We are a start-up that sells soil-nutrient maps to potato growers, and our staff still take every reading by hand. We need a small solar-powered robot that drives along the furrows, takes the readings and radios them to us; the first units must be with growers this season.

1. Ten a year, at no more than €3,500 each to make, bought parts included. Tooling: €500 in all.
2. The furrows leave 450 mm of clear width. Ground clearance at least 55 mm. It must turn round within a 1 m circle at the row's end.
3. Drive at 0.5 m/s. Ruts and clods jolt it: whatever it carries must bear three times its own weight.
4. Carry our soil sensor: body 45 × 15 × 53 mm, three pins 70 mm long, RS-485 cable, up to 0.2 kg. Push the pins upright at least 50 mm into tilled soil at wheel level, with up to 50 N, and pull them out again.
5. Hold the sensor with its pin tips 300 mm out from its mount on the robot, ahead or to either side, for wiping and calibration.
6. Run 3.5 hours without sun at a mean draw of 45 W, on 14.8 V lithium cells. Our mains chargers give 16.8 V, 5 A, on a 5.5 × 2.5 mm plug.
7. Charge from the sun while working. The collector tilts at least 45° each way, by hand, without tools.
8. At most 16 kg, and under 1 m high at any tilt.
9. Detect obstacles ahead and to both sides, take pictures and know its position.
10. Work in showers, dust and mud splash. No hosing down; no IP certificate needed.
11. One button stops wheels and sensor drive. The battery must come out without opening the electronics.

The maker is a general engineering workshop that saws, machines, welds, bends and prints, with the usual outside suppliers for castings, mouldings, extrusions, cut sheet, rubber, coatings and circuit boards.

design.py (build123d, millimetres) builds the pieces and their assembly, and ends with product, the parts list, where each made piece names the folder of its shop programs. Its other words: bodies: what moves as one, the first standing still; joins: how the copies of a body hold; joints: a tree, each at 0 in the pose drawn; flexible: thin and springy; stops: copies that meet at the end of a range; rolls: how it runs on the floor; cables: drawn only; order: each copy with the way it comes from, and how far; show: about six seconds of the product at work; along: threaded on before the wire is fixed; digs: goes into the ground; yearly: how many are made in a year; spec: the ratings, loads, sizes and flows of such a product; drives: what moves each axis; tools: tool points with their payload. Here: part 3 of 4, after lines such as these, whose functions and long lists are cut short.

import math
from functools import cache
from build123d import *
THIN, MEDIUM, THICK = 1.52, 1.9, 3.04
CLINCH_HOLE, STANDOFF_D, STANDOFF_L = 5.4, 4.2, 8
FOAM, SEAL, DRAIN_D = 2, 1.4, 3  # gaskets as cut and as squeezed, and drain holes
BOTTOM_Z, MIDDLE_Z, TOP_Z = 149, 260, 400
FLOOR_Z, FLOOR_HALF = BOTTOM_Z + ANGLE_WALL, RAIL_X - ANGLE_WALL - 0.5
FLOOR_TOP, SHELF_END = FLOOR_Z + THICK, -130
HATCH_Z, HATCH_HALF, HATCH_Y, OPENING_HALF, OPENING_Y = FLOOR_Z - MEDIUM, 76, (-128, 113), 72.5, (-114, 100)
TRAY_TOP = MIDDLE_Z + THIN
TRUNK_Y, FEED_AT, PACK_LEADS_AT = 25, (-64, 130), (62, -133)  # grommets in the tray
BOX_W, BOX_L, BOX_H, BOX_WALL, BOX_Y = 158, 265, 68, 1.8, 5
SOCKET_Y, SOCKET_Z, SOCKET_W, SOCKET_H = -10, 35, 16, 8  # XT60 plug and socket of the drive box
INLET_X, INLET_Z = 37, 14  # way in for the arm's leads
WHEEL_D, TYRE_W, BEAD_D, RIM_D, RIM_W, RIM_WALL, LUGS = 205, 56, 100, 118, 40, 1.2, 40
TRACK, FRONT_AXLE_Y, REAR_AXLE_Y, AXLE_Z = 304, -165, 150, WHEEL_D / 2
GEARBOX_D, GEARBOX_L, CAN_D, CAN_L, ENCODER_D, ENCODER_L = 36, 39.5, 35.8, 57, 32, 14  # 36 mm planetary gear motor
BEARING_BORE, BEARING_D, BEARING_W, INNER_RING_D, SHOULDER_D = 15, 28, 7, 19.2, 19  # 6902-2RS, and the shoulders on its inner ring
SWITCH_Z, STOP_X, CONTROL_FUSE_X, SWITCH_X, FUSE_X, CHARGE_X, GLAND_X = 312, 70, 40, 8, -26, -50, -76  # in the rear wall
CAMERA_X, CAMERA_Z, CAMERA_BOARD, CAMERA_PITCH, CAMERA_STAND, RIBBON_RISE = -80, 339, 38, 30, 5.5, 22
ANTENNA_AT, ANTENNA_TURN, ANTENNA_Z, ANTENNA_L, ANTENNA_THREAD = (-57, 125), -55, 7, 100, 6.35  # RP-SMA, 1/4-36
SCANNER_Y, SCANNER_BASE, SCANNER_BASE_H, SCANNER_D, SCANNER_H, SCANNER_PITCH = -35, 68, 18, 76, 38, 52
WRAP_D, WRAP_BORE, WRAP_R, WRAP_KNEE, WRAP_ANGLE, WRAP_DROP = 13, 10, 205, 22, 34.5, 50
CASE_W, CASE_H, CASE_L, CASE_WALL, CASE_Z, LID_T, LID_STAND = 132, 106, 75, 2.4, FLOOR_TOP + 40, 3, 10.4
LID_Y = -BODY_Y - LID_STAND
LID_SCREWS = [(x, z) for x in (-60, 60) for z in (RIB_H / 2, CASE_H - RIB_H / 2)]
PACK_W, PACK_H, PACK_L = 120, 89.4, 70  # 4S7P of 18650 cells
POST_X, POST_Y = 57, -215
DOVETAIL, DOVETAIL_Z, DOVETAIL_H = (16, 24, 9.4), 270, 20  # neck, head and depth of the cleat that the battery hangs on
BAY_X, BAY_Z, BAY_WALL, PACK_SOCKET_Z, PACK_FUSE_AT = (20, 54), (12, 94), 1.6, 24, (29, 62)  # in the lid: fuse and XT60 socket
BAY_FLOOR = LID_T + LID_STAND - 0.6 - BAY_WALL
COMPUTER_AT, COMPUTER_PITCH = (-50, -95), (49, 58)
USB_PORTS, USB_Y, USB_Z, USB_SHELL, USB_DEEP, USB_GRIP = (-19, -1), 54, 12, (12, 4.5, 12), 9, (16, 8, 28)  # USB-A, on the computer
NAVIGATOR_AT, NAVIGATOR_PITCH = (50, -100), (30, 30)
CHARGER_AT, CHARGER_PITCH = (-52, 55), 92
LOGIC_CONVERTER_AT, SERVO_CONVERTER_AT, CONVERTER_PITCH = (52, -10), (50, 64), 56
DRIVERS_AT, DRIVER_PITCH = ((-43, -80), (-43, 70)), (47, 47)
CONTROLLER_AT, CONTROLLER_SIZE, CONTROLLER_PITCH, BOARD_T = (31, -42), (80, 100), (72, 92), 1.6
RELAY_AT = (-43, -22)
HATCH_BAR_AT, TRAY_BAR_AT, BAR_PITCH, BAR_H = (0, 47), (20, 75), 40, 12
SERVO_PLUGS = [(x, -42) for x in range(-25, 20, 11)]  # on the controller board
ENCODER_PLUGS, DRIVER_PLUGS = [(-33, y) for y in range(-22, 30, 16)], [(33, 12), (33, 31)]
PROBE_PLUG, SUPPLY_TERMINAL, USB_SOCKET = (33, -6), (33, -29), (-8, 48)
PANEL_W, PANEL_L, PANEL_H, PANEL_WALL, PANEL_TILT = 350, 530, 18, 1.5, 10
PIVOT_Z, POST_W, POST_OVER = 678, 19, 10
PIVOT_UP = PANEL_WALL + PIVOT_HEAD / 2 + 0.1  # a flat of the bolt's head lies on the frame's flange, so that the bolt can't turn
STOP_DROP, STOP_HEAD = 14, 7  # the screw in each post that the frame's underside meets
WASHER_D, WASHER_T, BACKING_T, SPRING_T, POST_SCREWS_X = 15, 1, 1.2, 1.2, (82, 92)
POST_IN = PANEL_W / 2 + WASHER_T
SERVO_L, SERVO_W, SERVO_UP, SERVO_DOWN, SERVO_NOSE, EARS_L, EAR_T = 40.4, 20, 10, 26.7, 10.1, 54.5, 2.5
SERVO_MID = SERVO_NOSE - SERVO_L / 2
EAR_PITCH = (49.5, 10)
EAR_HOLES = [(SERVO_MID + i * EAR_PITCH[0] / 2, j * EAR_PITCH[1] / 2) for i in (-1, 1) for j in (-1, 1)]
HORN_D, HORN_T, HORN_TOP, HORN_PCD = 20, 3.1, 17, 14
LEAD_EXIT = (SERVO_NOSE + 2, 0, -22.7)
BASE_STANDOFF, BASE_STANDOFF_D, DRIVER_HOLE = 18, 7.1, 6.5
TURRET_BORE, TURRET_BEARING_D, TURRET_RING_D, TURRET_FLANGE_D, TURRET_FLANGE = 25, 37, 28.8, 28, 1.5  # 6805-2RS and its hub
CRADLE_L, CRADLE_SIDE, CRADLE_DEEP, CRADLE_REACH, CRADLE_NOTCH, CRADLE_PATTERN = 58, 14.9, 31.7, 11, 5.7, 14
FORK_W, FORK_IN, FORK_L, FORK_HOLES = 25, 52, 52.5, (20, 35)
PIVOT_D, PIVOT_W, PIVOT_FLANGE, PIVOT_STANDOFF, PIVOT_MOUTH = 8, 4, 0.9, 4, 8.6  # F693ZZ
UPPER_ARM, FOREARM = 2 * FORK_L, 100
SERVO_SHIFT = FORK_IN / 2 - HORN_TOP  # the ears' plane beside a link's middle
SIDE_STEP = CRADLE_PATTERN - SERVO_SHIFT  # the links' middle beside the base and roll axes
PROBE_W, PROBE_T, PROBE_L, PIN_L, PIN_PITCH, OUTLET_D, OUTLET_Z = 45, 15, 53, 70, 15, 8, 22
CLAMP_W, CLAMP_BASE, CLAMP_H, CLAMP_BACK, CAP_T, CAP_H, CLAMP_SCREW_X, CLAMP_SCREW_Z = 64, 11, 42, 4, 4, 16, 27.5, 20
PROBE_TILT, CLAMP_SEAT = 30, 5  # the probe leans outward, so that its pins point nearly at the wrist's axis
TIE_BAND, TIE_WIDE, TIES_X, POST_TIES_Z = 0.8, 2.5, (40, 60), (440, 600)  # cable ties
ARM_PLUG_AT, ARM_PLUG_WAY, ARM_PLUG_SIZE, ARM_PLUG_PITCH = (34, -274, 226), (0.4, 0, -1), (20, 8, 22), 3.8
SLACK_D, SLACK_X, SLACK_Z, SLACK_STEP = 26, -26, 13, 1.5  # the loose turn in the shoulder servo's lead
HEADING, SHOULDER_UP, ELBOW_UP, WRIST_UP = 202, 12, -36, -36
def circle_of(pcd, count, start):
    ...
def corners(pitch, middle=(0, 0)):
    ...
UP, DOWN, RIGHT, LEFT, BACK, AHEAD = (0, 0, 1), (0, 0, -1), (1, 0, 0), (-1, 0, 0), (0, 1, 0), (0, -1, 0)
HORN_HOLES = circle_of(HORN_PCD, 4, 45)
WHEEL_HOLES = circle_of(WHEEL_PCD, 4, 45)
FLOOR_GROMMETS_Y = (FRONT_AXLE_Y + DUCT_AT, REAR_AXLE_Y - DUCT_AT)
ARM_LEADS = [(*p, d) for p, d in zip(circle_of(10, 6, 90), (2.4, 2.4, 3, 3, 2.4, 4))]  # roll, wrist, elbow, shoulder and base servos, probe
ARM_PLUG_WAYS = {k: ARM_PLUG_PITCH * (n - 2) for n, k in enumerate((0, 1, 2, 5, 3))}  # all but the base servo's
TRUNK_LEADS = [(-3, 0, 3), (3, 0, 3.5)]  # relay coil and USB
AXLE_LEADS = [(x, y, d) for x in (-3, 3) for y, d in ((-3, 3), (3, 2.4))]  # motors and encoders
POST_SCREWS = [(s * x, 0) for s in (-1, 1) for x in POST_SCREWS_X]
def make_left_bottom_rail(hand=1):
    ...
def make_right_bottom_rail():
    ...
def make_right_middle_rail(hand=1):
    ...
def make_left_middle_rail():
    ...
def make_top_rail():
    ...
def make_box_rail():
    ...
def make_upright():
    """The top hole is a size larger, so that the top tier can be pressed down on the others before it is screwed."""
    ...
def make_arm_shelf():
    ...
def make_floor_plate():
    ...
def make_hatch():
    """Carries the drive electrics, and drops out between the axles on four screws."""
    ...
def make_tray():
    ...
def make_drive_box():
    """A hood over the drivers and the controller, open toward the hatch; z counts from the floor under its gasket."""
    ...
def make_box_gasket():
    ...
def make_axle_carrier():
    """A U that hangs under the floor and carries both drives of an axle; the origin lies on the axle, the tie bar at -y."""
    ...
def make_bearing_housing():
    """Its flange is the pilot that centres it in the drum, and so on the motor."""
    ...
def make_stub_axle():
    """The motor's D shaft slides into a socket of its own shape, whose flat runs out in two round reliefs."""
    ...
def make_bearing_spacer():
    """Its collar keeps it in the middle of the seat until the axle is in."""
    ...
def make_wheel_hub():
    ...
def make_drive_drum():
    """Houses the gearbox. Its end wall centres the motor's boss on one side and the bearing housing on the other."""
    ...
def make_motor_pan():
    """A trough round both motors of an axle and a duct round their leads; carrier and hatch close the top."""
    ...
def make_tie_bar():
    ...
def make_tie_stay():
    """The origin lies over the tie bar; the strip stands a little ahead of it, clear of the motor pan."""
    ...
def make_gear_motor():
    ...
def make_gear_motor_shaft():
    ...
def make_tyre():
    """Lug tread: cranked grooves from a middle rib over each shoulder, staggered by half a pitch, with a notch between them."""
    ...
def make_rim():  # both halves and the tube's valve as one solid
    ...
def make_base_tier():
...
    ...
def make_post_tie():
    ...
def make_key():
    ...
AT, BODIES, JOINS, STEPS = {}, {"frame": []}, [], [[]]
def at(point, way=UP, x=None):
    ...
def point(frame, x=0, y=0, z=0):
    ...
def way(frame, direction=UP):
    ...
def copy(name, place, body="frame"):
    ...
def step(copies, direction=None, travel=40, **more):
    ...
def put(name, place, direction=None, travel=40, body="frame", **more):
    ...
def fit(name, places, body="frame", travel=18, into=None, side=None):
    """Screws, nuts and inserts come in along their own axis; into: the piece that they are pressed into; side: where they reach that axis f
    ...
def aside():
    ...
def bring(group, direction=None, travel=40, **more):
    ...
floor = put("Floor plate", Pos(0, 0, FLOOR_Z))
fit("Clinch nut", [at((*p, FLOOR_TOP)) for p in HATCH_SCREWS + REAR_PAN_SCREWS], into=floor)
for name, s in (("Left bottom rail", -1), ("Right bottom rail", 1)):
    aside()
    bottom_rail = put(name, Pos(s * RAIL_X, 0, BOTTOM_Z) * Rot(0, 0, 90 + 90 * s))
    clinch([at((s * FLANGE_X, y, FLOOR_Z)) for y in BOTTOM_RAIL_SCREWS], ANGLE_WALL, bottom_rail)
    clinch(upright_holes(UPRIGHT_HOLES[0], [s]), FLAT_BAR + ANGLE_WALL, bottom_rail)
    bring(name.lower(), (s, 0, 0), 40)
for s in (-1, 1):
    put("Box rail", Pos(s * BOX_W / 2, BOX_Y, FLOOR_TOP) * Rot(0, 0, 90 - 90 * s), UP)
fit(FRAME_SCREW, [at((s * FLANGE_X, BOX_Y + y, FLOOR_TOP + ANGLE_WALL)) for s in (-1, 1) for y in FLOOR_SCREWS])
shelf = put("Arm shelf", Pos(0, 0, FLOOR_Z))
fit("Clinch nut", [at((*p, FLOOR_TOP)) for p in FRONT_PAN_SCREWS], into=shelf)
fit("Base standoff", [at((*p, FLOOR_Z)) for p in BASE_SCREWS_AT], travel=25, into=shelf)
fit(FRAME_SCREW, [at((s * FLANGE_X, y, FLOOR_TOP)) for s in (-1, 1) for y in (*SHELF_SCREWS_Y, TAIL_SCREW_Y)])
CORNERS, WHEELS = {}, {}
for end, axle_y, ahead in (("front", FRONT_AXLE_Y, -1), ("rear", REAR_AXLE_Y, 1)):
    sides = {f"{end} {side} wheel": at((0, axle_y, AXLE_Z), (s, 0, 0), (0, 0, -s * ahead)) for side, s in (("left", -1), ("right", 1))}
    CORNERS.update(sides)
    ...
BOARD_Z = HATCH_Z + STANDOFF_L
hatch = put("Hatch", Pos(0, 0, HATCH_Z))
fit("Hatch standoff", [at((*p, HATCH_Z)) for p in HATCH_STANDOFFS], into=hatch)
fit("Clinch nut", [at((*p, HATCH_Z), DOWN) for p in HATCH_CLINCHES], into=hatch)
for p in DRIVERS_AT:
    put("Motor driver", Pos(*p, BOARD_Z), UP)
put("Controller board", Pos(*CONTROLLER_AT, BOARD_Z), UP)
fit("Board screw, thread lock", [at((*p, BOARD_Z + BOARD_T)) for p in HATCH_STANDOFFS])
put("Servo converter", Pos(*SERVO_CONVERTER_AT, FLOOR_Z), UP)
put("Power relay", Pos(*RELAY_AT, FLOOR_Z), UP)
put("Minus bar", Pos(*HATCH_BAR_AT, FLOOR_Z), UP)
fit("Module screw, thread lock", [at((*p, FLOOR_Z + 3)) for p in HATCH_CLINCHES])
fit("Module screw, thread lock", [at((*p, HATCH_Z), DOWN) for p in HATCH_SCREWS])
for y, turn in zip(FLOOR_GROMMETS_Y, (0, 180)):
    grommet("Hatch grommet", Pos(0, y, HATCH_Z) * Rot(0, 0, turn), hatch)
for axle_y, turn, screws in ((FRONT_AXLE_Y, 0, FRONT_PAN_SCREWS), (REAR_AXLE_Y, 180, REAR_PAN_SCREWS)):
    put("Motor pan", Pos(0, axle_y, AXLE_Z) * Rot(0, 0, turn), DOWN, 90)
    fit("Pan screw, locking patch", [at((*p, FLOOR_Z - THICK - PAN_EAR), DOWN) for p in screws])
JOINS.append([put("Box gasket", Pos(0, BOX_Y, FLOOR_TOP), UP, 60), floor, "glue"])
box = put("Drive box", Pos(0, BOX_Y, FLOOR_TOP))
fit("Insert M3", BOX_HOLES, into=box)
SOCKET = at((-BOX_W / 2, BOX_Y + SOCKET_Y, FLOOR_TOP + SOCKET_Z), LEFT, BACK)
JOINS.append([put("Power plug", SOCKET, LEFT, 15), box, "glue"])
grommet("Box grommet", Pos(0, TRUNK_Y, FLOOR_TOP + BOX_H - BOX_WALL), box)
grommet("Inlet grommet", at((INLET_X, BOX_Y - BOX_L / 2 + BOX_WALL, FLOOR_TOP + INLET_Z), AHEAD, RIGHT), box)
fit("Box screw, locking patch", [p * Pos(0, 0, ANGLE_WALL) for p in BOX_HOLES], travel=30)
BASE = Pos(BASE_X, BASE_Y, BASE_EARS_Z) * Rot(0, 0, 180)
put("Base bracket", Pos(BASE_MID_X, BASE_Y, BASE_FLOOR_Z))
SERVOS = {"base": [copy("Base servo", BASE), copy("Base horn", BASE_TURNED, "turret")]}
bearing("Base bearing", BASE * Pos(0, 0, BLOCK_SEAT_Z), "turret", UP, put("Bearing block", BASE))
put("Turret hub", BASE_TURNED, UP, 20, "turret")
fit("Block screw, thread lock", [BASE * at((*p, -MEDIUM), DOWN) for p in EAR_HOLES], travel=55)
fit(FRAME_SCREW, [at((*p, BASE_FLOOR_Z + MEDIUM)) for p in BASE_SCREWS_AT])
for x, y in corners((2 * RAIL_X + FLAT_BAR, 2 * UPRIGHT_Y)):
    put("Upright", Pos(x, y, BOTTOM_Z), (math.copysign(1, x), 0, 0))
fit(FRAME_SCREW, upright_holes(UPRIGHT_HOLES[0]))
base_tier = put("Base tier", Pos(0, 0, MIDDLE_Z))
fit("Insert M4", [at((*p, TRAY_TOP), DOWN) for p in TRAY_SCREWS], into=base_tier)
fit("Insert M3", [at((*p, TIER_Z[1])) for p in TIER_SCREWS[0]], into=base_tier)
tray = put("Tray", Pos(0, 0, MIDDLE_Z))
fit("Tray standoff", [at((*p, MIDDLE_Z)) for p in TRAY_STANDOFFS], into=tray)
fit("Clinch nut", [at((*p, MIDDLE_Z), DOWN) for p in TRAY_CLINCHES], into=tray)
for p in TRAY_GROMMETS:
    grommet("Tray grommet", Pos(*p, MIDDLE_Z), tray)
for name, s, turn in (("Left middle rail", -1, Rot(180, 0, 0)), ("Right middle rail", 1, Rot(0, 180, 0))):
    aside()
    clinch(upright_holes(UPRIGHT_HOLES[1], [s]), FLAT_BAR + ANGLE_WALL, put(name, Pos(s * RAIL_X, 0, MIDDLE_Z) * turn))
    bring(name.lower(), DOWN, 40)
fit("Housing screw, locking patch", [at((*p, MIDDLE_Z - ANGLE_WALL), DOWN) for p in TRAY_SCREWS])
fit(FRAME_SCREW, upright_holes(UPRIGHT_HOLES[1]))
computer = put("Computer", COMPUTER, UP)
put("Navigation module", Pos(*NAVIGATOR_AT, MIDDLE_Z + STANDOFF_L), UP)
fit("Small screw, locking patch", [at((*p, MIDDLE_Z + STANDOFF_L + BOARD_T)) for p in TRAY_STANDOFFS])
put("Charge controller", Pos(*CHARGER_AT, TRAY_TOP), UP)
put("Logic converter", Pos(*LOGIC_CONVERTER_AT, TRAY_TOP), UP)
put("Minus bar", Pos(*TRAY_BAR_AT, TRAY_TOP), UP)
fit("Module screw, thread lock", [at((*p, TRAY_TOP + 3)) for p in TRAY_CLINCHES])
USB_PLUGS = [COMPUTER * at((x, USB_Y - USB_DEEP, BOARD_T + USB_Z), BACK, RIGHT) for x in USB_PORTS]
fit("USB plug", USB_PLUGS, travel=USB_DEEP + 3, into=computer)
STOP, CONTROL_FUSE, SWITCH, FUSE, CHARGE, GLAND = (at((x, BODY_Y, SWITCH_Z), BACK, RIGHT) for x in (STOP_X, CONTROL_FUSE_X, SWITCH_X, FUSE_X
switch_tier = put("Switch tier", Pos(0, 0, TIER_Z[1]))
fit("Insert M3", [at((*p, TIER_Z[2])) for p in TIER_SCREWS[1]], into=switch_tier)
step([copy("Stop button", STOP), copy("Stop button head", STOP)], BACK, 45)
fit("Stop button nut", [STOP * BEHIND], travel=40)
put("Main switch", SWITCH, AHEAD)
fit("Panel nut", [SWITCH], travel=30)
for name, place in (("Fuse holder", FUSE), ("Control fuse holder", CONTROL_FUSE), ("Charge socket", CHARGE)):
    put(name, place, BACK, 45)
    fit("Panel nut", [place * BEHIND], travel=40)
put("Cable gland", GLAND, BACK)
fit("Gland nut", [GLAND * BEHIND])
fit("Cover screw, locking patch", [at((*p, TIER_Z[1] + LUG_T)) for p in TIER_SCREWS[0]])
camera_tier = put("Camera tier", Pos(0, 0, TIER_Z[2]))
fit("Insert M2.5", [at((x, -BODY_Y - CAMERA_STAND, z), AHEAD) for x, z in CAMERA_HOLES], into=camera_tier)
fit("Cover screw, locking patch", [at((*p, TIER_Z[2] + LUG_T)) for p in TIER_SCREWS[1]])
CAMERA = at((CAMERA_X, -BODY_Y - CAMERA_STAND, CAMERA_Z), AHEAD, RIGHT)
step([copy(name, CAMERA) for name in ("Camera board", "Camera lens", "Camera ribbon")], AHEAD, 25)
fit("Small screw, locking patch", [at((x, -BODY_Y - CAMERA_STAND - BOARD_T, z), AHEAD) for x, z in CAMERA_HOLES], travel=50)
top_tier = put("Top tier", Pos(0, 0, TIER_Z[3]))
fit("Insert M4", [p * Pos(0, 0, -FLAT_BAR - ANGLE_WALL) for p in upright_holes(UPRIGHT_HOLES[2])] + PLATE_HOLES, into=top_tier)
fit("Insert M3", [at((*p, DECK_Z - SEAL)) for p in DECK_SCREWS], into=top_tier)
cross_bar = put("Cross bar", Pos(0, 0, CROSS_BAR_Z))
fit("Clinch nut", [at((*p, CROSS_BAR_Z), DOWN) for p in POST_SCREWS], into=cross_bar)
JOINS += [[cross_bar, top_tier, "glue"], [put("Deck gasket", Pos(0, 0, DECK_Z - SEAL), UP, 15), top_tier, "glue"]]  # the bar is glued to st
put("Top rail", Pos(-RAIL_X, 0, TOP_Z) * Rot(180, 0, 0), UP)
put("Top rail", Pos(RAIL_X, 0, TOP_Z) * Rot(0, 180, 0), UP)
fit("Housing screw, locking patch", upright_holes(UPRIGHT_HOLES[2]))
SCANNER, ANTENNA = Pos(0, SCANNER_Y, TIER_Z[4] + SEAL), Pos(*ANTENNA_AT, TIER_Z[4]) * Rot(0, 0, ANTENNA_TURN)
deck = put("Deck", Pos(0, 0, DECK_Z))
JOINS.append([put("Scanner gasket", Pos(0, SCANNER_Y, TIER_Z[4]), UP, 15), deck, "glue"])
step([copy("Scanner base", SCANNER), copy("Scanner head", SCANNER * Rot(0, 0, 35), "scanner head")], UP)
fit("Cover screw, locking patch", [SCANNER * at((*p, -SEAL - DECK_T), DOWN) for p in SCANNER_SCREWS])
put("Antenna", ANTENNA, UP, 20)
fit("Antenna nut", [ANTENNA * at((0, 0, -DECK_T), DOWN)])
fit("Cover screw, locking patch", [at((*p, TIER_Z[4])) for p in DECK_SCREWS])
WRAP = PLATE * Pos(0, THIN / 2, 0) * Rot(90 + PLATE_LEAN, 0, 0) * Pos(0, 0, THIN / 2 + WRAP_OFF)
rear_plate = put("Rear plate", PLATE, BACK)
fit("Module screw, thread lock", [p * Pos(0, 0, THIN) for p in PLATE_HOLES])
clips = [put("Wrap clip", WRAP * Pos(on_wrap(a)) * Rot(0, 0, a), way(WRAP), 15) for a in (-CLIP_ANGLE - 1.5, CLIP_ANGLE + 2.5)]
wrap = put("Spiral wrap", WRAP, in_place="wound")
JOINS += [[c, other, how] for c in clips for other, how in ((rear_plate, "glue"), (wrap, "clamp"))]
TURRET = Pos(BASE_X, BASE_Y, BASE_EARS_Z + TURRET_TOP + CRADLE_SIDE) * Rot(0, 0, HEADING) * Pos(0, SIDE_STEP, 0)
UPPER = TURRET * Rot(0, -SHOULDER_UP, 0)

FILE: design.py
FORE = UPPER * Pos(UPPER_ARM, 0, 0) * Rot(0, -ELBOW_UP, 0)
WRIST = FORE * Pos(FOREARM, 0, 0) * Rot(0, -WRIST_UP, 0)
SHOULDER_SERVO, ELBOW_SERVO = (link * at((0, SERVO_SHIFT, 0), BACK, LEFT) for link in (TURRET, FORE))
WRIST_SERVO = WRIST * at((0, SERVO_SHIFT, 0), BACK, RIGHT)
ROLL_SERVO = WRIST * at((CRADLE_PATTERN, -SIDE_STEP, 2 * CRADLE_SIDE), RIGHT, BACK)
TOOL = ROLL_SERVO * Pos(0, 0, HORN_TOP)
CLAMP = TOOL * Rot(-PROBE_TILT, 0, 0)
PROBE = CLAMP * Pos(0, 0, CLAMP_BASE)


def servo(joint, names, place, body, horn, horn_place, horn_body):
    SERVOS[joint] = [copy(names[0], place, body), copy(horn, horn_place, horn_body)]
    step(SERVOS[joint] + [copy(name, place, body) for name in names[1:]], path=[[v * 2 for v in way(place)], [v * 45 for v in way(place, BACK)]])
    step([copy("Nut strip", place * Pos(SERVO_MID + s * EAR_PITCH[0] / 2, 0, -MEDIUM - THICK), body) for s in (-1, 1)], way(place, BACK))
    fit("Ear screw, thread lock", [place * Pos(*p, EAR_T) for p in EAR_HOLES], body, 32)


def cradle(place, body):
    made = put("Servo cradle", place, body=body)
    standoff = put("Pivot standoff", place * at((0, 0, MEDIUM - CRADLE_DEEP), DOWN), way(place, DOWN), 10, body)
    JOINS.append([standoff, made, "press"])


def bracket_bolts(place, body, side=None):
    fit("Bracket screw, thread lock", [place * Pos(*p, 0) for p in HORN_HOLES], body, 9)
    fit("Bracket nut", [place * at((*p, -2 * MEDIUM), DOWN) for p in HORN_HOLES], body, 3 if side else 5, side=side)


def fork(group, link, place, direction, fork_body, cradle_body):
    """A fork whose bearing, on the axis of link, is pressed in beforehand with its leg on an anvil."""
    aside()
    made, far = put("Fork", place, body=fork_body), link * FAR_LEG
    rings = [copy("Pivot bearing", far, fork_body), copy("Pivot bearing inner ring", far, cradle_body)]
    step(rings, way(far), 6)
    JOINS.append([rings[0], made, "press"])
    bring(group, direction, 20)
    return made


def pivot(link, fork_body, cradle_body):
    """Screws a fork's one leg to the horn, and the bearing in its other to the cradle."""
    fit("Horn screw, thread lock", [link * at((u, FORK_IN / 2 + MEDIUM, v), BACK) for u, v in HORN_HOLES], fork_body, 9)
    fit("Pivot screw, thread lock", [link * FAR_LEG * Pos(0, 0, PIVOT_FLANGE)], cradle_body, 10)


HORN, FAR_LEG = at((0, SERVO_SHIFT, 0), BACK, RIGHT), at((0, -FORK_IN / 2 - MEDIUM, 0), AHEAD)
ELBOW_AXIS, WRIST_AXIS = UPPER * Pos(UPPER_ARM, 0, 0), FORE * Pos(FOREARM, 0, 0)
aside()
cradle(SHOULDER_SERVO, "turret")
bring("shoulder cradle", UP, 30)
fit("Turret screw, thread lock", [TURRET * at((u, v - SIDE_STEP, MEDIUM - CRADLE_SIDE)) for u, v in HORN_HOLES], "turret", 30)
servo("shoulder", ["Shoulder servo"], SHOULDER_SERVO, "turret", "Shoulder horn", UPPER * HORN, "upper arm")
aside()
forks = [fork("shoulder fork", UPPER, UPPER * Pos(FORK_L, 0, 0) * Rot(0, 180, 0), way(UPPER, LEFT), "upper arm", "turret"),
         fork("elbow fork", ELBOW_AXIS, UPPER * Pos(FORK_L, 0, 0), way(UPPER, RIGHT), "upper arm", "forearm")]
bracket_bolts(UPPER * at((FORK_L + MEDIUM, 0, 0), RIGHT, BACK), "upper arm")
bring("upper arm", way(UPPER, RIGHT), 70)
pivot(UPPER, "upper arm", "turret")
aside()
cradle(ELBOW_SERVO, "forearm")
put("Elbow bracket", FORE, way(FORE, DOWN), 35, "forearm")
bracket_bolts(FORE * at((-2 * SERVO_MID, -SIDE_STEP, -CRADLE_SIDE - MEDIUM), DOWN, RIGHT), "forearm")
forks.append(fork("wrist fork", WRIST_AXIS, FORE * Pos(FOREARM - FORK_L, 0, 0), way(FORE, RIGHT), "forearm", "wrist"))
bracket_bolts(FORE * at((FOREARM - FORK_L + MEDIUM, 0, 0), RIGHT, BACK), "forearm", way(FORE))
servo("elbow", ["Elbow servo lid", "Elbow servo middle", "Elbow servo floor"], ELBOW_SERVO, "forearm", "Elbow horn", ELBOW_AXIS * HORN, "upper arm")
bring("forearm", way(UPPER, RIGHT), 50)
pivot(ELBOW_AXIS, "upper arm", "forearm")
aside()
cradle(WRIST_SERVO, "wrist")
put("Servo cradle", ROLL_SERVO, way(WRIST), 20, "wrist")
bracket_bolts(WRIST * at((0, -SIDE_STEP, CRADLE_SIDE + MEDIUM), UP, RIGHT), "wrist")
servo("wrist", ["Wrist servo"], WRIST_SERVO, "wrist", "Wrist horn", WRIST_AXIS * HORN, "forearm")
servo("probe roll", ["Roll servo"], ROLL_SERVO, "wrist", "Roll horn", ROLL_SERVO, "tool")
bring("wrist", way(FORE, RIGHT), 65)
pivot(WRIST_AXIS, "forearm", "wrist")
aside()
clamp = put("Probe clamp", CLAMP, body="tool")
CLAMP_HOLES = [CLAMP * at((s * CLAMP_SCREW_X, 1 - PROBE_T / 2, CLAMP_SCREW_Z), AHEAD) for s in (-1, 1)]
fit("Insert M3", CLAMP_HOLES, "tool", into=clamp)
bring("probe clamp", way(TOOL), 20)
fit("Clamp screw, locking patch", [TOOL * Pos(*p, CLAMP_SEAT) for p in HORN_HOLES], "tool", 40)
step([copy("Soil probe", PROBE, "tool"), copy("Probe pins", PROBE, "tool")], way(CLAMP, AHEAD), 25)
put("Clamp cap", CLAMP, way(CLAMP, AHEAD), 15, "tool")
fit("Cap screw, locking patch", [p * Pos(0, 0, CAP_T + 1) for p in CLAMP_HOLES], "tool")

# Wheels and panel
for name, c in CORNERS.items():
    WHEELS[name]["tyre"] = copy("Tyre", c * Pos(0, 0, TRACK / 2), name)
    step([copy("Rim", c * Pos(0, 0, TRACK / 2), name), WHEELS[name]["tyre"]], way(c), 62)
    fit("Wheel screw, thread lock", [c * Pos(*p, TRACK / 2 + RIM_WALL) for p in WHEEL_HOLES], name, 35)
PANEL = Pos(0, 0, PIVOT_Z) * Rot(PANEL_TILT, 0, 0) * Pos(0, 0, -PIVOT_UP)
aside()
step([copy(name, PANEL, "panel") for name in ("Panel frame", "Panel glass", "Panel cells", "Junction box")])
JOINS += [[name, "Panel glass-1", "glue"] for name in ("Panel cells-1", "Junction box-1")]
posts = []
for s, hand in ((-1, "left"), (1, "right")):
    side = PANEL * at((s * PANEL_W / 2, 0, PIVOT_UP), (s, 0, 0), BACK)
    fit("Pivot bolt", [side * at((0, 0, -PANEL_WALL), DOWN, RIGHT)], "panel", 35, side=way(PANEL, DOWN))
    fit("Friction washer", [side], "panel", 25)
    aside()
    posts.append(put("Post", Pos(0, 0, TOP_Z) * Rot(0, 0, 90 - 90 * s)))
    fit("Tilt stop screw, thread lock", [at((s * POST_IN, 0, PIVOT_Z - STOP_DROP), (-s, 0, 0))])
    bring(f"{hand} post", (s, 0, 0), 25)
    stack = WASHER_T + THICK
    for name, t in (("Friction washer", WASHER_T), ("Backing washer", BACKING_T), ("Spring washer", SPRING_T), ("Wing nut", 0)):
        fit(name, [side * Pos(0, 0, stack)], "panel")
        stack += t
bring("panel", UP, 60)
fit("Post screw, thread lock", [at((*p, TOP_Z + THICK)) for p in POST_SCREWS], travel=25)

# Battery: unplugged, and with its posts' two screws out, it lifts off its cleat
CASE = Pos(0, LID_Y - LID_T, CASE_Z)
PACK_FUSE = CASE * Pos(PACK_FUSE_AT[0], BAY_FLOOR, PACK_FUSE_AT[1])
PACK_SOCKET = CASE * at((BAY_X[1], BAY_FLOOR - SOCKET_H / 2, PACK_SOCKET_Z), RIGHT, UP)
aside()
case = put("Battery case", CASE)
fit("Insert M3", [CASE * at((x, -SEAL, z), BACK) for x, z in LID_SCREWS], into=case)
fit("Insert M4", [at((s * POST_X, POST_Y, CASE_Z), DOWN) for s in (-1, 1)], into=case)
pack = put("Battery pack", CASE, BACK, 80)
JOINS.append([put("Battery pad", CASE, BACK), pack, "glue"])
aside()
lid = put("Battery lid", CASE)
for name, place, direction in (("Lid gasket", CASE * Rot(90, 0, 0), AHEAD), ("Battery fuse", PACK_FUSE, AHEAD), ("Power plug", PACK_SOCKET, RIGHT)):
    JOINS.append([put(name, place, direction, 15), lid, "glue"])
bring("battery lid", BACK, 30)
fit("Cover screw, locking patch", [CASE * at((x, LID_T, z), BACK) for x, z in LID_SCREWS])
for s in (-1, 1):
    put("Battery post", Pos(s * POST_X, POST_Y, FLOOR_TOP), DOWN, 15)
bring("battery", path=[[0, 0, DOVETAIL_H + 2], [5, 0, 0], [0, 0, 140]])
fit("Housing screw, locking patch", [at((s * POST_X, POST_Y, FLOOR_Z), DOWN) for s in (-1, 1)])

# Ties that hold the leads to the arm's links and to the +x post
JOINS += [[put("Arm tie", link * Pos(x, 0, 0), body=body, in_place="tied"), link_fork, "tie"]
          for link, x, body, link_fork in ((UPPER, TIES_X[0], "upper arm", forks[0]), (FORE, TIES_X[1], "forearm", forks[2]))]
JOINS += [[put("Post tie", Pos(POST_IN, 0, z), in_place="tied"), posts[1], "tie"] for z in POST_TIES_Z]
ARM_PLUG = at(ARM_PLUG_AT, ARM_PLUG_WAY, BACK)
put("Arm plug", ARM_PLUG, RIGHT, 30)

# Supply rails
#   battery, 14.8 V (16.8 V full): pack > 20 A fuse and XT60 in its lid > main switch > by the drive box's XT60 to the power relay
#   charging, 8 A fuse, ahead of the main switch: the charge controller (panel, 18 V 1.7 A) and the socket for a 16.8 V 5 A mains charger
#   minus: pack > XT60 > bar on the tray (charge controller, charge socket, logic converter) > XT60 > bar on the hatch (bridges, servo converter, relay coil)
#   logic, 5 V 5 A, from the logic converter, which has a 3.15 A fuse behind the main switch: the relay's coil through the stop button,
#       the computer, and from its sockets the microcontroller, scanner, camera and navigation module
#   drives, 14.8 V 20 A, behind the relay: two dual H bridges, held to 12 V by duty, one channel for each wheel motor (2 A rated, limited to 4 A),
#       and the servo converter; the rover stands while the arm works
#   servos, 7.4 V 20 A, from the servo converter through the controller board: shoulder 6 A at stall, elbow 5, base and wrist 2.5, roll 2, 18 A in all,
#       each on a keyed plug with its own fuse; the soil probe; and 3.3 V for the encoders
# Signals: each wheel encoder, each bridge, each servo and the probe (RS-485) has its own plug on the controller board,
#   which also measures the shoulder servo's current and so ends a push or pull at 50 N.
# The leads that reach the hatch are cut 100 longer than drawn, so that it can be lowered for service
CABLES = []
LINKS = {"frame": Location(), "turret": TURRET, "upper arm": UPPER, "forearm": FORE, "wrist": WRIST, "tool": PROBE, "panel": PANEL}
ORANGE, RED, BROWN, BLACK = "#f08a3c plastic", "#b3242a plastic", "#6b3423 plastic", "black rubber"


def via(place, direction, body="frame", frame=None):
    frame = frame or LINKS[body]
    return [body, point(frame, *place), way(frame, Vector(direction).normalized())]


def cable(d, finish, *stops):
    CABLES.append({"d": d, "finish": finish, "through": [s if isinstance(s, list) else via(*s) for s in stops]})


def on_board(plug, high=7):
    return (CONTROLLER_AT[0] + plug[0], CONTROLLER_AT[1] + plug[1], BOARD_Z + BOARD_T + high)


def arch(start, end, top):
    """Up from one place and down onto another."""
    a, b = Vector(start), Vector(end)
    return [(start, UP), (((a.X + b.X) / 2, (a.Y + b.Y) / 2, top), (b.X - a.X, b.Y - a.Y, 0)), (end, DOWN)]


def into_box(k, plug):
    """Lead k of the arm's bundle, from under the battery through the drive box's grommet to its plug on the board."""
    x, high, end = INLET_X + ARM_LEADS[k][0], FLOOR_TOP + INLET_Z + ARM_LEADS[k][1], on_board(plug, 11)
    return [((x, -140, high), BACK), ((x, -122, high), BACK), ((x, -106, high + 16), UP), (((x + end[0]) / 2, (end[1] - 106) / 2, 204), (end[0] - x, end[1] + 106, 0)), (end, DOWN)]


def along_arm(k, finish, start, stations, plug):
    """Lead k, past the last so many of the bundle's stations, with slack at elbow and shoulder, to the arm's plug; and the lead that goes on from there."""
    u, v, d = ARM_LEADS[k]
    y, z, way_x = FORK_IN / 2 + 6.3 - d / 2, (11, 8.5, 5.6, 3.5, 0, 1.9)[k], ARM_PLUG_WAYS[k]
    stops = [((72, y, z), LEFT, "forearm"), ((50, y, z), LEFT, "forearm"), ((UPPER_ARM, y + 22, z), (-1, 0, 0.3), "upper arm"),
             ((48, y, z), LEFT, "upper arm"), ((32, y, z), LEFT, "upper arm"), ((-24, y + 4, z + 10), LEFT, "turret")]
    inlet, outlet = (via((way_x, 0, along), UP, "frame", ARM_PLUG) for along in (2, ARM_PLUG_SIZE[2] - 2))
    cable(d, finish, *start, *stops[6 - stations:], inlet)
    cable(d, finish, outlet, ((66 + way_x, -260, 178), (0.2, 0.8, -0.8)), ((INLET_X + u, -222, FLOOR_TOP + INLET_Z + v), (-0.1, 1, 0)), *into_box(k, plug))


def on_bar(middle, foot, k):
    return (middle[0], middle[1] + 6 * (k - 2), foot + BAR_H)


# The three leads that cross the wrist hang in loops, long enough for the whole range of wrist and roll
along_arm(0, ORANGE, [via(LEAD_EXIT, RIGHT, "wrist", ROLL_SERVO), ((12, 52, 12), (0.1, 0.1, -1), "wrist")], 6, SERVO_PLUGS[0])
along_arm(1, RED, [via(LEAD_EXIT, RIGHT, "wrist", WRIST_SERVO), ((26, -4, -18), (0, 0.7, -0.7), "wrist"), ((14, 38, -34), (-0.8, 0.6, 0.1), "wrist")], 6, SERVO_PLUGS[1])
along_arm(5, BLACK, [((PROBE_W / 2 + 10, 0, OUTLET_Z), RIGHT, "tool"), ((74, 66, 10), (-0.1, 0, -1), "wrist"), ((22, 54, -26), (-1, -0.3, 0), "wrist")], 6, PROBE_PLUG)
along_arm(2, ORANGE, [via(LEAD_EXIT, RIGHT, "forearm", ELBOW_SERVO), ((-26, -12, 14), UP, "forearm"), ((76, 8, 42), (-0.3, 1, 0), "upper arm"), ((66, 31, 22), (-0.6, 0.3, -0.8), "upper arm")], 3, SERVO_PLUGS[2])
# The shoulder servo's lead lies in one loose turn behind the servo, which the base pays out over its whole range
SLACK_TURN = [((SLACK_X - k * SLACK_STEP, u, SLACK_Z + v), (-SLACK_STEP, -v, u), "turret") for k, (u, v) in enumerate(circle_of(SLACK_D, 4, -90))]
along_arm(3, BROWN, [via(LEAD_EXIT, RIGHT, "turret", SHOULDER_SERVO), *SLACK_TURN, ((SLACK_X - 6 * SLACK_STEP, 0, SLACK_Z - SLACK_D / 2), (-1, 2, 0), "turret")], 0, SERVO_PLUGS[3])
cable(2.4, ORANGE, via(LEAD_EXIT, RIGHT, "frame", BASE), ((-43.5, -289, 186), AHEAD), ((-42, -308, 177), (0.2, -0.3, -1)), ((-54, -308, 148), LEFT), ((-68, -292, 168), (0, 0.6, 1)), ((-68, -250, 184), BACK),
      ((-66, -205, 178), BACK), ((-25, -172, 168), RIGHT), *into_box(4, SERVO_PLUGS[4]))

TERMINAL_Z = BOARD_Z + BOARD_T + 10
for k, (name, c) in enumerate(CORNERS.items()):
    s, rear = math.copysign(1, way(c)[0]), k // 2
    hole, driver, inward = FLOOR_GROMMETS_Y[rear], DRIVERS_AT[rear], 1 - 2 * rear
    ends = (driver[0] + 8 * s, driver[1] - 23 * inward, TERMINAL_Z), on_board(ENCODER_PLUGS[k])
    for (dx, dy, d), finish, x, end in zip(AXLE_LEADS[2:], (RED, BLACK), (13, 7), ends):
        y = hole + dy * inward
        cable(d, finish, ((s * x, point(c)[1] + inward * ENCODER_D / 2, AXLE_Z), (0, inward, 0)), ((dx * s, y, HATCH_Z - 6), UP), *arch((dx * s, y, FLOOR_Z + 22), end, 196 + 4 * (d < 3)))
for plug, driver in zip(DRIVER_PLUGS, DRIVERS_AT):
    cable(2.4, BLACK, *arch(on_board(plug), (driver[0] + 23.5, driver[1], BOARD_Z + BOARD_T + 7), 206))
RELAY_IN, COIL_MINUS, RELAY_OUT, COIL_PLUS = [(*p, FLOOR_Z + 35) for p in corners((16, 16), (RELAY_AT[0], RELAY_AT[1] + 21))]
for k, (driver, inward) in enumerate(zip(DRIVERS_AT, (1, -1))):
    cable(3.5, RED, *arch(RELAY_OUT, (driver[0] + 6, driver[1] + 23 * inward, TERMINAL_Z), 206 + 2 * k))
    cable(3.5, BLACK, *arch(on_bar(HATCH_BAR_AT, FLOOR_Z, 3 * k), (driver[0] - 6, driver[1] + 23 * inward, TERMINAL_Z), 211 - 14 * k))

cable(3.5, RED, *arch(RELAY_OUT, (SERVO_CONVERTER_AT[0] - 16.5, SERVO_CONVERTER_AT[1] - 6, FLOOR_Z + 18), 210))
cable(3.5, BLACK, *arch(on_bar(HATCH_BAR_AT, FLOOR_Z, 4), (SERVO_CONVERTER_AT[0] - 16.5, SERVO_CONVERTER_AT[1] + 6, FLOOR_Z + 18), 188))
for finish, s, top in ((RED, 1, 210), (BLACK, -1, 215)):  # the servo rail and its return, 2.5 mm2 each, to the two poles of the board's XT60
    cable(3.5, finish, *arch((SERVO_CONVERTER_AT[0] + 16.5, SERVO_CONVERTER_AT[1] - 6 * s, FLOOR_Z + 18), on_board((SUPPLY_TERMINAL[0], SUPPLY_TERMINAL[1] + 3.6 * s), 16), top))
cable(3, BLACK, *arch(COIL_MINUS, on_bar(HATCH_BAR_AT, FLOOR_Z, 1), 204))
cable(3.5, RED, via((-3.6, 0, -6), DOWN, "frame", SOCKET), ((RELAY_IN[0] - 3.1, RELAY_IN[1], FLOOR_Z + 33), RIGHT))
cable(3.5, BLACK, via((3.6, 0, -6), DOWN, "frame", SOCKET), ((-60, 20, 192), (0.4, 1, 0)), ((-20, 44, 186), (1, 0.4, -0.3)), (on_bar(HATCH_BAR_AT, FLOOR_Z, 2), DOWN))

PI_X, PI_Y, PI_Z = *COMPUTER_AT, MIDDLE_Z + STANDOFF_L + BOARD_T
PACK_FACE = CASE_WALL - CASE_L + PACK_L
cable(4, RED, via((PACK_FUSE_AT[0], PACK_FACE, BAY_Z[1] - 5), (0, 0.8, -0.6), "frame", CASE), via((0, -5, 12), DOWN, "frame", PACK_FUSE))
cable(4, RED, via((0, -5, -12), DOWN, "frame", PACK_FUSE), via((3.6, 0, -6), UP, "frame", PACK_SOCKET))
cable(4, BLACK, via((BAY_X[0] + 7, PACK_FACE, PACK_SOCKET_Z - 3.6), (0.7, 0.7, 0), "frame", CASE), via((-3.6, 0, -6), UP, "frame", PACK_SOCKET))
for finish, u, end in ((RED, 1, [((30, 60, 310), (-0.5, 1, 0.05)), via((-6, 0, -27), UP, "frame", SWITCH)]), (BLACK, -1, [((36, 34, 298), (-0.6, 1, 0)), (on_bar(TRAY_BAR_AT, TRAY_TOP, 0), DOWN)])):
    x, y = PACK_LEADS_AT[0] + 2.5 * u, PACK_LEADS_AT[1]
    cable(4, finish, via((3.6 * u, 0, 16), UP, "frame", PACK_SOCKET), ((90, -146, 222 + 3.6 * u), (0, 1, 0.2)), ((78, y, 232 + 3.6 * u), (-1, 0, 0.5)), ((x, y, MIDDLE_Z - 4), UP), ((x, y, MIDDLE_Z + 8), UP),
          ((78 + 2.5 * u, -90, 302), BACK), *end)
cable(4, RED, via((5, 0, -22), RIGHT, "frame", FUSE), via((-14, 0, -22), RIGHT, "frame", SWITCH))
cable(4, RED, via((14, 0, -22), RIGHT, "frame", SWITCH), via((-5, 0, -22), RIGHT, "frame", CONTROL_FUSE))
for finish, dx, start in ((RED, -2.5, [via((8, 4, -27), DOWN, "frame", SWITCH), ((-10, 98, 302), LEFT)]), (BLACK, 2.5, [(on_bar(TRAY_BAR_AT, TRAY_TOP, 4), UP), ((-12, 100, 296), LEFT)])):
    x, y = FEED_AT[0] + dx, FEED_AT[1]
    cable(4, finish, *start, ((x + 8, 116, 296 - dx), (-0.4, 0.7, -0.6)), ((x, y, MIDDLE_Z + 4), DOWN), ((x, y, MIDDLE_Z - 2), DOWN), ((dx - 90, 116, 218), (0, -0.3, -1)),
          ((dx - 90, 75, 166), AHEAD), ((dx - 90, 45, 168), (0, -1, 0.2)), via((SOCKET_W / 2, 0, 10 - dx), LEFT, "frame", SOCKET))
LOGIC_X, LOGIC_Y = LOGIC_CONVERTER_AT
cable(3, RED, via((0, 0, -36), DOWN, "frame", CONTROL_FUSE), ((54, 60, 292), (0.2, -1, -0.4)), ((LOGIC_X + 10, LOGIC_Y + 22, TRAY_TOP + 12), AHEAD))
cable(3, BLACK, (on_bar(TRAY_BAR_AT, TRAY_TOP, 1), UP), ((32, 50, 290), (0.4, -1, 0)), ((LOGIC_X - 10, LOGIC_Y + 22, TRAY_TOP + 12), AHEAD))
cable(3, BLACK, ((LOGIC_X - 20, LOGIC_Y - 8, TRAY_TOP + 10), LEFT), ((10, -70, 273), AHEAD), ((PI_X + 28, PI_Y - 21, PI_Z + 1.6), LEFT))
cable(3, RED, ((CHARGER_AT[0] + 28, CHARGER_AT[1] + 4, TRAY_TOP + 14), RIGHT), ((-8, 74, 300), (-0.1, 0.6, 1)), via((2, 0, -36), UP, "frame", FUSE))
cable(3, RED, via((-2, 0, -36), DOWN, "frame", FUSE), ((-39, 104, SWITCH_Z + 2), LEFT), via((2, 0, -18.5), UP, "frame", CHARGE))
cable(3, BLACK, ((CHARGER_AT[0] + 28, CHARGER_AT[1] + 20, TRAY_TOP + 14), RIGHT), ((6, 78, 290), RIGHT), (on_bar(TRAY_BAR_AT, TRAY_TOP, 3), DOWN))
cable(3, BLACK, via((-2, 0, -18.5), DOWN, "frame", CHARGE), ((-30, 84, 322), (1, -0.5, 0)), (on_bar(TRAY_BAR_AT, TRAY_TOP, 2), DOWN))
cable(3, RED, ((LOGIC_X + 20, LOGIC_Y + 8, TRAY_TOP + 10), RIGHT), ((87, 22, 280), (0, 1, 0.3)), via((3, 0, -34), UP, "frame", STOP))
cable(3, RED, via((-3, 0, -34), DOWN, "frame", STOP), ((26, 52, 318), (-0.7, -1, -0.2)), ((-3, TRUNK_Y, MIDDLE_Z + 6), DOWN), ((-3, TRUNK_Y, 216), DOWN), ((COIL_PLUS[0], COIL_PLUS[1] + 0.4, FLOOR_Z + 32), (-0.6, -1, 0)))
USB_TAILS = [point(p, z=USB_SHELL[2] + USB_GRIP[2]) for p in USB_PLUGS]
cable(3.5, BLACK, (USB_TAILS[1], BACK), ((-22, 16, 298), (1, 0.3, 0.1)), ((3, TRUNK_Y, MIDDLE_Z + 6), DOWN), ((3, TRUNK_Y, 216), DOWN), ((18, 38, 180), (0.7, 0.2, -1)), (on_board(USB_SOCKET, 4), AHEAD))
cable(3, BLACK, (point(SCANNER), DOWN), ((0, SCANNER_Y, 380), DOWN), ((-62, 8, 305), (-0.3, 0.2, -1)), (USB_TAILS[0], AHEAD))
cable(2, BLACK, (point(ANTENNA, z=-8), DOWN), ((-70, 20, 345), (-0.1, -1, -0.2)), ((PI_X - 18, PI_Y + 30, PI_Z), DOWN))
cable(0.5, ORANGE, via((0, RIBBON_RISE - 0.15, -CAMERA_STAND - 10), DOWN, "frame", CAMERA), ((PI_X + 16, PI_Y + 13.5, PI_Z + 5.5), DOWN))
cable(2.4, BLACK, *arch((NAVIGATOR_AT[0], NAVIGATOR_AT[1] + 15.5, PI_Z + 4), (PI_X - 24.5, PI_Y - 15, PI_Z + 8.5), 310))
BEHIND_POST = POST_W / 2 + 2
cable(3.5, BLACK, ((30, 50, PIVOT_UP), RIGHT, "panel"), ((130, 42, -6), (1, -0.3, -0.3), "panel"), *[((POST_IN + THICK / 2, BEHIND_POST, z), DOWN) for z in (620, 420)],
      ((160, BEHIND_POST, 402), LEFT), ((122, BEHIND_POST, 402), LEFT), ((100, 35, 402), BACK),
      ((104, 85, 402), (0.4, 1, 0)), ((146, 128, 399), (0.3, 1, 0)), *[via(on_wrap(a), Vector(-1, 0).rotate(Axis.Z, a), "frame", WRAP) for a in (-WRAP_ANGLE, -17, 0, 17, WRAP_ANGLE)],
      via(on_knee(90), AHEAD, "frame", WRAP), via(on_knee(90) - Vector(0, WRAP_DROP), AHEAD, "frame", WRAP), ((-112, 180, 312), (0.4, 1, -0.3)), ((-90, 200, 310), RIGHT),
      via((0, 0, 24), DOWN, "frame", GLAND), via((0, 0, -10), DOWN, "frame", GLAND), ((CHARGER_AT[0] - 20, CHARGER_AT[1] + 40, TRAY_TOP + 15), AHEAD))

if __name__ == "__main__":
    def copies(name, piece):
        return [place * piece for place in AT[name]]

    servo_piece, horn_piece, converter_piece = make_servo(), make_servo_horn(), make_converter()
    assembly = Compound(children=[
        *copies("Floor plate", make_floor_plate()),  # Floor plate
        *copies("Arm shelf", make_arm_shelf()),  # Arm shelf
        *copies("Tray", make_tray()),  # Tray
        *copies("Left bottom rail", make_left_bottom_rail()),  # Left bottom rail
        *copies("Right bottom rail", make_right_bottom_rail()),  # Right bottom rail
        *copies("Left middle rail", make_left_middle_rail()),  # Left middle rail
        *copies("Right middle rail", make_right_middle_rail()),  # Right middle rail
        *copies("Top rail", make_top_rail()),  # Top rail
        *copies("Upright", make_upright()),  # Upright
        *copies("Box rail", make_box_rail()),  # Box rail
        *copies("Axle carrier", make_axle_carrier()),  # Axle carrier
        *copies("Tie bar", make_tie_bar()),  # Tie bar
        *copies("Tie stay", make_tie_stay()),  # Tie stay
        *copies("Bearing housing", make_bearing_housing()),  # Bearing housing
        *copies("Stub axle", make_stub_axle()),  # Stub axle
        *copies("Bearing spacer", make_bearing_spacer()),  # Bearing spacer
        *copies("Wheel hub", make_wheel_hub()),  # Wheel hub
        *copies("Drive drum", make_drive_drum()),  # Drive drum
        *copies("Motor pan", make_motor_pan()),  # Motor pan
        *copies("Drive box", make_drive_box()),  # Drive box
        *copies("Box gasket", make_box_gasket()),  # Box gasket
        *copies("Controller board", make_controller_board()),  # Controller board
        *copies("Base tier", make_base_tier()),  # Base tier
        *copies("Switch tier", make_switch_tier()),  # Switch tier
        *copies("Camera tier", make_camera_tier()),  # Camera tier
        *copies("Top tier", make_top_tier()),  # Top tier
        *copies("Cross bar", make_cross_bar()),  # Cross bar
        *copies("Deck", make_deck()),  # Deck
        *copies("Deck gasket", make_deck_gasket()),  # Deck gasket
        *copies("Scanner gasket", make_scanner_gasket()),  # Scanner gasket
        *copies("Rear plate", make_rear_plate()),  # Rear plate
        *copies("Battery case", make_battery_case()),  # Battery case
        *copies("Battery lid", make_battery_lid()),  # Battery lid
        *copies("Lid gasket", make_lid_gasket()),  # Lid gasket
        *copies("Post", make_post()),  # Post
        *copies("Hatch", make_hatch()),  # Hatch
        *copies("Nut strip", make_nut_strip()),  # Nut strip
        *copies("Base bracket", make_base_bracket()),  # Base bracket
        *copies("Bearing block", make_bearing_block()),  # Bearing block
        *copies("Turret hub", make_turret_hub()),  # Turret hub
        *copies("Servo cradle", make_servo_cradle()),  # Servo cradle
        *copies("Fork", make_fork()),  # Fork
        *copies("Elbow bracket", make_elbow_bracket()),  # Elbow bracket
        *copies("Probe clamp", make_probe_clamp()),  # Probe clamp
        *copies("Clamp cap", make_clamp_cap()),  # Clamp cap
        *copies("Frame screw, thread lock", make_screw(4, 10)),  # Frame screw, thread lock
        *copies("Flange screw, thread lock", make_cap_screw(50)),  # Flange screw, thread lock
        *copies("Post screw, thread lock", make_screw(4, 20)),  # Post screw, thread lock
        *copies("Housing screw, locking patch", make_screw(4, 10)),  # Housing screw, locking patch
        *copies("Module screw, thread lock", make_screw(4, 8)),  # Module screw, thread lock
        *copies("Tie screw, thread lock", make_cap_screw(55)),  # Tie screw, thread lock
        *copies("Tilt stop screw, thread lock", make_cap_screw(5)),  # Tilt stop screw, thread lock
        *copies("Stay screw, thread lock", make_screw(4, 12)),  # Stay screw, thread lock
        *copies("Pan screw, locking patch", make_screw(4, 12)),  # Pan screw, locking patch
        *copies("Wheel screw, thread lock", make_screw(5, 10)),  # Wheel screw, thread lock
        *copies("Cover screw, locking patch", make_screw(3, 10)),  # Cover screw, locking patch
        *copies("Box screw, locking patch", make_screw(3, 8)),  # Box screw, locking patch
        *copies("Board screw, thread lock", make_screw(3, 6)),  # Board screw, thread lock
        *copies("Small screw, locking patch", make_screw(2.5, 6)),  # Small screw, locking patch
        *copies("Ear screw, thread lock", make_screw(3, 8)),  # Ear screw, thread lock
        *copies("Block screw, thread lock", make_screw(3, 10)),  # Block screw, thread lock
        *copies("Turret screw, thread lock", make_screw(3, 8)),  # Turret screw, thread lock
        *copies("Horn screw, thread lock", make_screw(3, 5)),  # Horn screw, thread lock
        *copies("Bracket screw, thread lock", make_screw(3, 6)),  # Bracket screw, thread lock
        *copies("Pivot screw, thread lock", make_screw(3, 8)),  # Pivot screw, thread lock
        *copies("Clamp screw, locking patch", make_screw(3, 8)),  # Clamp screw, locking patch
        *copies("Cap screw, locking patch", make_screw(3, 10)),  # Cap screw, locking patch
        *copies("Motor screw, thread lock", make_motor_screw()),  # Motor screw, thread lock
        *copies("Set screw, thread lock", make_set_screw()),  # Set screw, thread lock
        *copies("Pivot bolt", make_pivot_bolt()),  # Pivot bolt
        *copies("Bracket nut", make_nut(3, 5.5, 1.5)),  # Bracket nut
        *copies("Axle nut", make_nut(8, 13, 6.8, 2.4)),  # Axle nut
        *copies("Wing nut", make_wing_nut()),  # Wing nut
        *copies("Axle washer", make_sleeve(16, 8.4, 0, 1.6)),  # Axle washer
        *copies("Friction washer", make_sleeve(WASHER_D, 5.3, 0, WASHER_T)),  # Friction washer
        *copies("Backing washer", make_sleeve(WASHER_D, 5.3, 0, BACKING_T)),  # Backing washer
        *copies("Spring washer", make_sleeve(9.2, 5.1, 0, SPRING_T)),  # Spring washer
        *copies("Insert M2.5", make_insert(2.5)),  # Insert M2.5
        *copies("Insert M3", make_insert(3)),  # Insert M3
        *copies("Insert M4", make_insert(4)),  # Insert M4
        *copies("Clinch nut", make_clinch_nut()),  # Clinch nut
        *copies("Hatch standoff", make_sleeve(STANDOFF_D, 3, 0, STANDOFF_L)),  # Hatch standoff
        *copies("Tray standoff", make_sleeve(STANDOFF_D, 2.5, 0, STANDOFF_L)),  # Tray standoff
        *copies("Pivot standoff", make_sleeve(STANDOFF_D, 3, 0, PIVOT_STANDOFF)),  # Pivot standoff
        *copies("Wheel bearing", make_bearing(BEARING_D, INNER_RING_D)),  # Wheel bearing
        *copies("Wheel bearing inner ring", make_inner_ring(INNER_RING_D, BEARING_BORE)),  # Wheel bearing inner ring
        *copies("Base bearing", make_bearing(TURRET_BEARING_D, TURRET_RING_D)),  # Base bearing
        *copies("Base bearing inner ring", make_inner_ring(TURRET_RING_D, TURRET_BORE)),  # Base bearing inner ring
        *copies("Pivot bearing", make_pivot_bearing()),  # Pivot bearing
        *copies("Pivot bearing inner ring", make_sleeve(4.6, 3, PIVOT_FLANGE - PIVOT_W, PIVOT_FLANGE)),  # Pivot bearing inner ring
        *copies("Key", make_key()),  # Key
        *copies("Stay collar", make_stay_collar()),  # Stay collar
        *copies("Base standoff", make_sleeve(BASE_STANDOFF_D, 4, 0, BASE_STANDOFF)),  # Base standoff
        *copies("Battery post", make_battery_post()),  # Battery post
        *copies("Gear motor", make_gear_motor()),  # Gear motor
        *copies("Gear motor shaft", make_gear_motor_shaft()),  # Gear motor shaft
        *copies("Tyre", make_tyre()),  # Tyre
        *copies("Rim", make_rim()),  # Rim
        *copies("Base servo", servo_piece),  # Base servo
        *copies("Shoulder servo", servo_piece),  # Shoulder servo
        *copies("Wrist servo", servo_piece),  # Wrist servo
        *copies("Roll servo", servo_piece),  # Roll servo
        *copies("Elbow servo lid", make_elbow_servo_lid()),  # Elbow servo lid
        *copies("Elbow servo middle", make_elbow_servo_middle()),  # Elbow servo middle
        *copies("Elbow servo floor", make_elbow_servo_floor()),  # Elbow servo floor
        *copies("Base horn", horn_piece),  # Base horn
        *copies("Shoulder horn", horn_piece),  # Shoulder horn
        *copies("Elbow horn", horn_piece),  # Elbow horn
        *copies("Wrist horn", horn_piece),  # Wrist horn
        *copies("Roll horn", horn_piece),  # Roll horn
        *copies("Soil probe", make_soil_probe()),  # Soil probe
        *copies("Probe pins", make_probe_pins()),  # Probe pins
        *copies("Scanner base", make_scanner_base()),  # Scanner base
        *copies("Scanner head", make_scanner_head()),  # Scanner head
        *copies("Camera board", make_camera_board()),  # Camera board
        *copies("Camera lens", make_camera_lens()),  # Camera lens
        *copies("Camera ribbon", make_camera_ribbon()),  # Camera ribbon
        *copies("Panel frame", make_panel_frame()),  # Panel frame
        *copies("Panel glass", make_panel_glass()),  # Panel glass
        *copies("Panel cells", make_panel_cells()),  # Panel cells
        *copies("Junction box", make_junction_box()),  # Junction box
        *copies("Battery pack", make_battery_pack()),  # Battery pack
        *copies("Battery pad", make_battery_pad()),  # Battery pad
        *copies("Battery fuse", make_battery_fuse()),  # Battery fuse
        *copies("Computer", make_computer()),  # Computer
        *copies("USB plug", make_usb_plug()),  # USB plug
        *copies("Antenna", make_antenna()),  # Antenna
        *copies("Antenna nut", make_nut(ANTENNA_THREAD, 8, 2)),  # Antenna nut
        *copies("Navigation module", make_navigator()),  # Navigation module
        *copies("Motor driver", make_motor_driver()),  # Motor driver
        *copies("Servo converter", converter_piece),  # Servo converter
        *copies("Logic converter", converter_piece),  # Logic converter
        *copies("Charge controller", make_charger()),  # Charge controller
        *copies("Power relay", make_relay()),  # Power relay
        *copies("Minus bar", make_minus_bar()),  # Minus bar
        *copies("Arm tie", make_arm_tie()),  # Arm tie
        *copies("Post tie", make_post_tie()),  # Post tie
        *copies("Power plug", make_power_plug()),  # Power plug
        *copies("Arm plug", make_arm_plug()),  # Arm plug
        *copies("Stop button", make_stop_button()),  # Stop button
        *copies("Stop button head", make_stop_button_head()),  # Stop button head
        *copies("Stop button nut", make_nut(16, 19, 4)),  # Stop button nut
        *copies("Main switch", make_main_switch()),  # Main switch
        *copies("Fuse holder", make_fuse_holder()),  # Fuse holder
        *copies("Control fuse holder", make_fuse_holder()),  # Control fuse holder
        *copies("Charge socket", make_charge_socket()),  # Charge socket
        *copies("Panel nut", make_nut(12, 15, 2.5)),  # Panel nut
        *copies("Cable gland", make_gland()),  # Cable gland
        *copies("Gland nut", make_nut(12, 17, 4)),  # Gland nut
        *copies("Hatch grommet", make_grommet(MEDIUM, AXLE_LEADS)),  # Hatch grommet
        *copies("Box grommet", make_grommet(BOX_WALL, TRUNK_LEADS)),  # Box grommet
        *copies("Inlet grommet", make_grommet(BOX_WALL, ARM_LEADS)),  # Inlet grommet
        *copies("Tray grommet", make_grommet(THIN)),  # Tray grommet
        *copies("Spiral wrap", make_spiral_wrap()),  # Spiral wrap
        *copies("Wrap clip", make_wrap_clip()),  # Wrap clip
    ])


def made(folder, material, finish):
    return {"folder": folder, "material": material, "finish": finish}


def standard(name):
    return {"bought": name, "material": "stainless steel 304", "finish": "stainless steel"}


def unit(name, material, finish, grams, threads=None):
    return {"bought": name, "material": material, "finish": finish, "grams": grams, **({"threads": threads} if threads else {})}


def thread(d, pitch, place, z0, z1, male=False):
    return {"male": male, "d": d, "pitch": pitch, "from": [*place, z0], "to": [*place, z1]}


def hinge(name, on, moves, frame, axis, span=None, **more):
    return {"name": name, "type": "hinge", "on": on, "moves": moves, "at": point(frame), "axis": way(frame, axis), **({"range": list(span)} if span else {}), **more}


def pose(heading, shoulder, elbow, wrist):
    """Joint values for an arm with these angles, each from the link before."""
    return {"base": heading - HEADING, "shoulder": round(shoulder - SHOULDER_UP, 1), "elbow": round(elbow - ELBOW_UP, 1), "wrist": round(wrist - WRIST_UP, 1)}

def probing(depth, radius=55):
    """The pose with the pins upright ahead of the rover, depth in the soil. So close in, their levers are 65 at the shoulder, 40 at the elbow and 10 at the wrist."""
    drop = point(TURRET)[2] - PROBE_REACH + depth
    span = math.hypot(radius, drop)
    shoulder = math.degrees(math.acos((UPPER_ARM ** 2 + span ** 2 - FOREARM ** 2) / (2 * UPPER_ARM * span)) - math.atan2(drop, radius))
    elbow = -math.degrees(math.acos((span ** 2 - UPPER_ARM ** 2 - FOREARM ** 2) / (2 * UPPER_ARM * FOREARM)))
    return pose(270, shoulder, elbow, -90 - PROBE_TILT - shoulder - elbow)


BLACK_ANODISED = "#1d1e20 aluminium"
GEAR_MOTOR = "planetary gear motor 36 mm, 12 V, 60 rpm, 3 N m, 100:1, with magnetic encoder"
WHEEL = "pneumatic wheel 8 inch with inner tube and two-part rim, 205 x 56, lug tread"
SERVO_1, SERVO_2, SERVO_4, SERVO_6 = (f"hobby servo standard, steel gears, potentiometer, 180 deg, 7.4 V, {torque} N m, with disc horn" for torque in (1, 2, 4.5, 6))
PIVOT_BEARING = "flanged ball bearing F693ZZ 3 x 8 x 4"
SOIL_PROBE = "soil nutrient sensor, RS-485, 5 to 24 V, IP68"
LASER_SCANNER = "2D laser scanner 360 deg with motor and encoder, 5 V 2 W"
CAMERA_MODULE = "camera module 38 x 38 with 6 mm CS lens and ribbon"
SOLAR_PANEL = "framed solar panel 18 V 30 W, 530 x 350 x 18"
STOP_BUTTON = "latching mushroom emergency stop switch for a 16 mm hole, 2 NC, 5 A"
HORN_THREADS = [thread(3, 0.5, p, HORN_TOP, HORN_TOP - HORN_T) for p in HORN_HOLES]
LEAN = math.radians(PROBE_TILT)
PROBE_REACH = (CRADLE_PATTERN + HORN_TOP) * math.cos(LEAN) + 2 * CRADLE_SIDE * math.sin(LEAN) + CLAMP_BASE + PROBE_L + PIN_L  # from the wrist's axis, along the pins
# Each servo's whole 180 degrees; the controller keeps the arm off the battery case, the base bracket, the wheels and itself
LOWEST, HIGHEST = pose(180, -35, -135, -175), pose(360, 145, 45, 5)
TILT_MOST = math.degrees(math.acos((PIVOT_UP + STOP_HEAD / 2) / STOP_DROP))  # from level, until the frame lies on the stop screws
TILT_BACK, TILT_AHEAD = (round(s * TILT_MOST - PANEL_TILT, 1) for s in (-1, 1))

product = {
    "name": "Solar-powered potato field robot with soil probe arm",
    "yearly": 10,
    "pieces": {
        "Floor plate": made("floor_plate", "aluminium 5052-H32", "aluminium"),
        "Arm shelf": made("arm_shelf", "aluminium 5052-H32", "aluminium"),
        "Tray": made("tray", "aluminium 5052-H32", "aluminium"),
        "Left bottom rail": made("left_bottom_rail", "aluminium 6063-T6", "#a9aeb0 aluminium"),
        "Right bottom rail": made("right_bottom_rail", "aluminium 6063-T6", "#a9aeb0 aluminium"),
        "Left middle rail": made("left_middle_rail", "aluminium 6063-T6", "#a9aeb0 aluminium"),
        "Right middle rail": made("right_middle_rail", "aluminium 6063-T6", "#a9aeb0 aluminium"),
        "Top rail": made("top_rail", "aluminium 6063-T6", "#a9aeb0 aluminium"),
        "Upright": made("upright", "aluminium 6063-T6", "#a9aeb0 aluminium"),
        "Box rail": made("box_rail", "aluminium 6063-T6", "aluminium"),
        "Axle carrier": made("axle_carrier", "aluminium 5052-H32", BLACK_ANODISED),
        "Tie bar": made("tie_bar", "aluminium 6061-T6", "#3a3d40 aluminium"),
        "Tie stay": made("tie_stay", "mild steel S235", "#c8a028 zinc steel"),
        "Bearing housing": made("bearing_housing", "aluminium 6061-T6", "aluminium"),
        "Stub axle": made("stub_axle", "stainless steel 303", "stainless steel"),
        "Bearing spacer": made("bearing_spacer", "aluminium 6061-T6", "aluminium"),
        "Wheel hub": made("wheel_hub", "aluminium 6061-T6", "aluminium"),
        "Drive drum": made("drive_drum", "aluminium 6061-T6", BLACK_ANODISED),
        "Motor pan": made("motor_pan", "PA12", "black plastic"),
        "Drive box": made("drive_box", "PA12", "#1747b4 plastic"),
        "Box gasket": made("box_gasket", "foam", "black rubber"),
        "Controller board": made("controller_board", "FR4", "green"),
        "Base tier": made("base_tier", "PA12", "black paint"),
        "Switch tier": made("switch_tier", "PA12", "#d3261c paint"),
        "Camera tier": made("camera_tier", "PA12", "#d3261c paint"),
        "Top tier": made("top_tier", "PA12", "black paint"),
        "Cross bar": made("cross_bar", "aluminium 5052-H32", "aluminium"),
        "Deck": made("deck", "acrylic", "black plastic"),
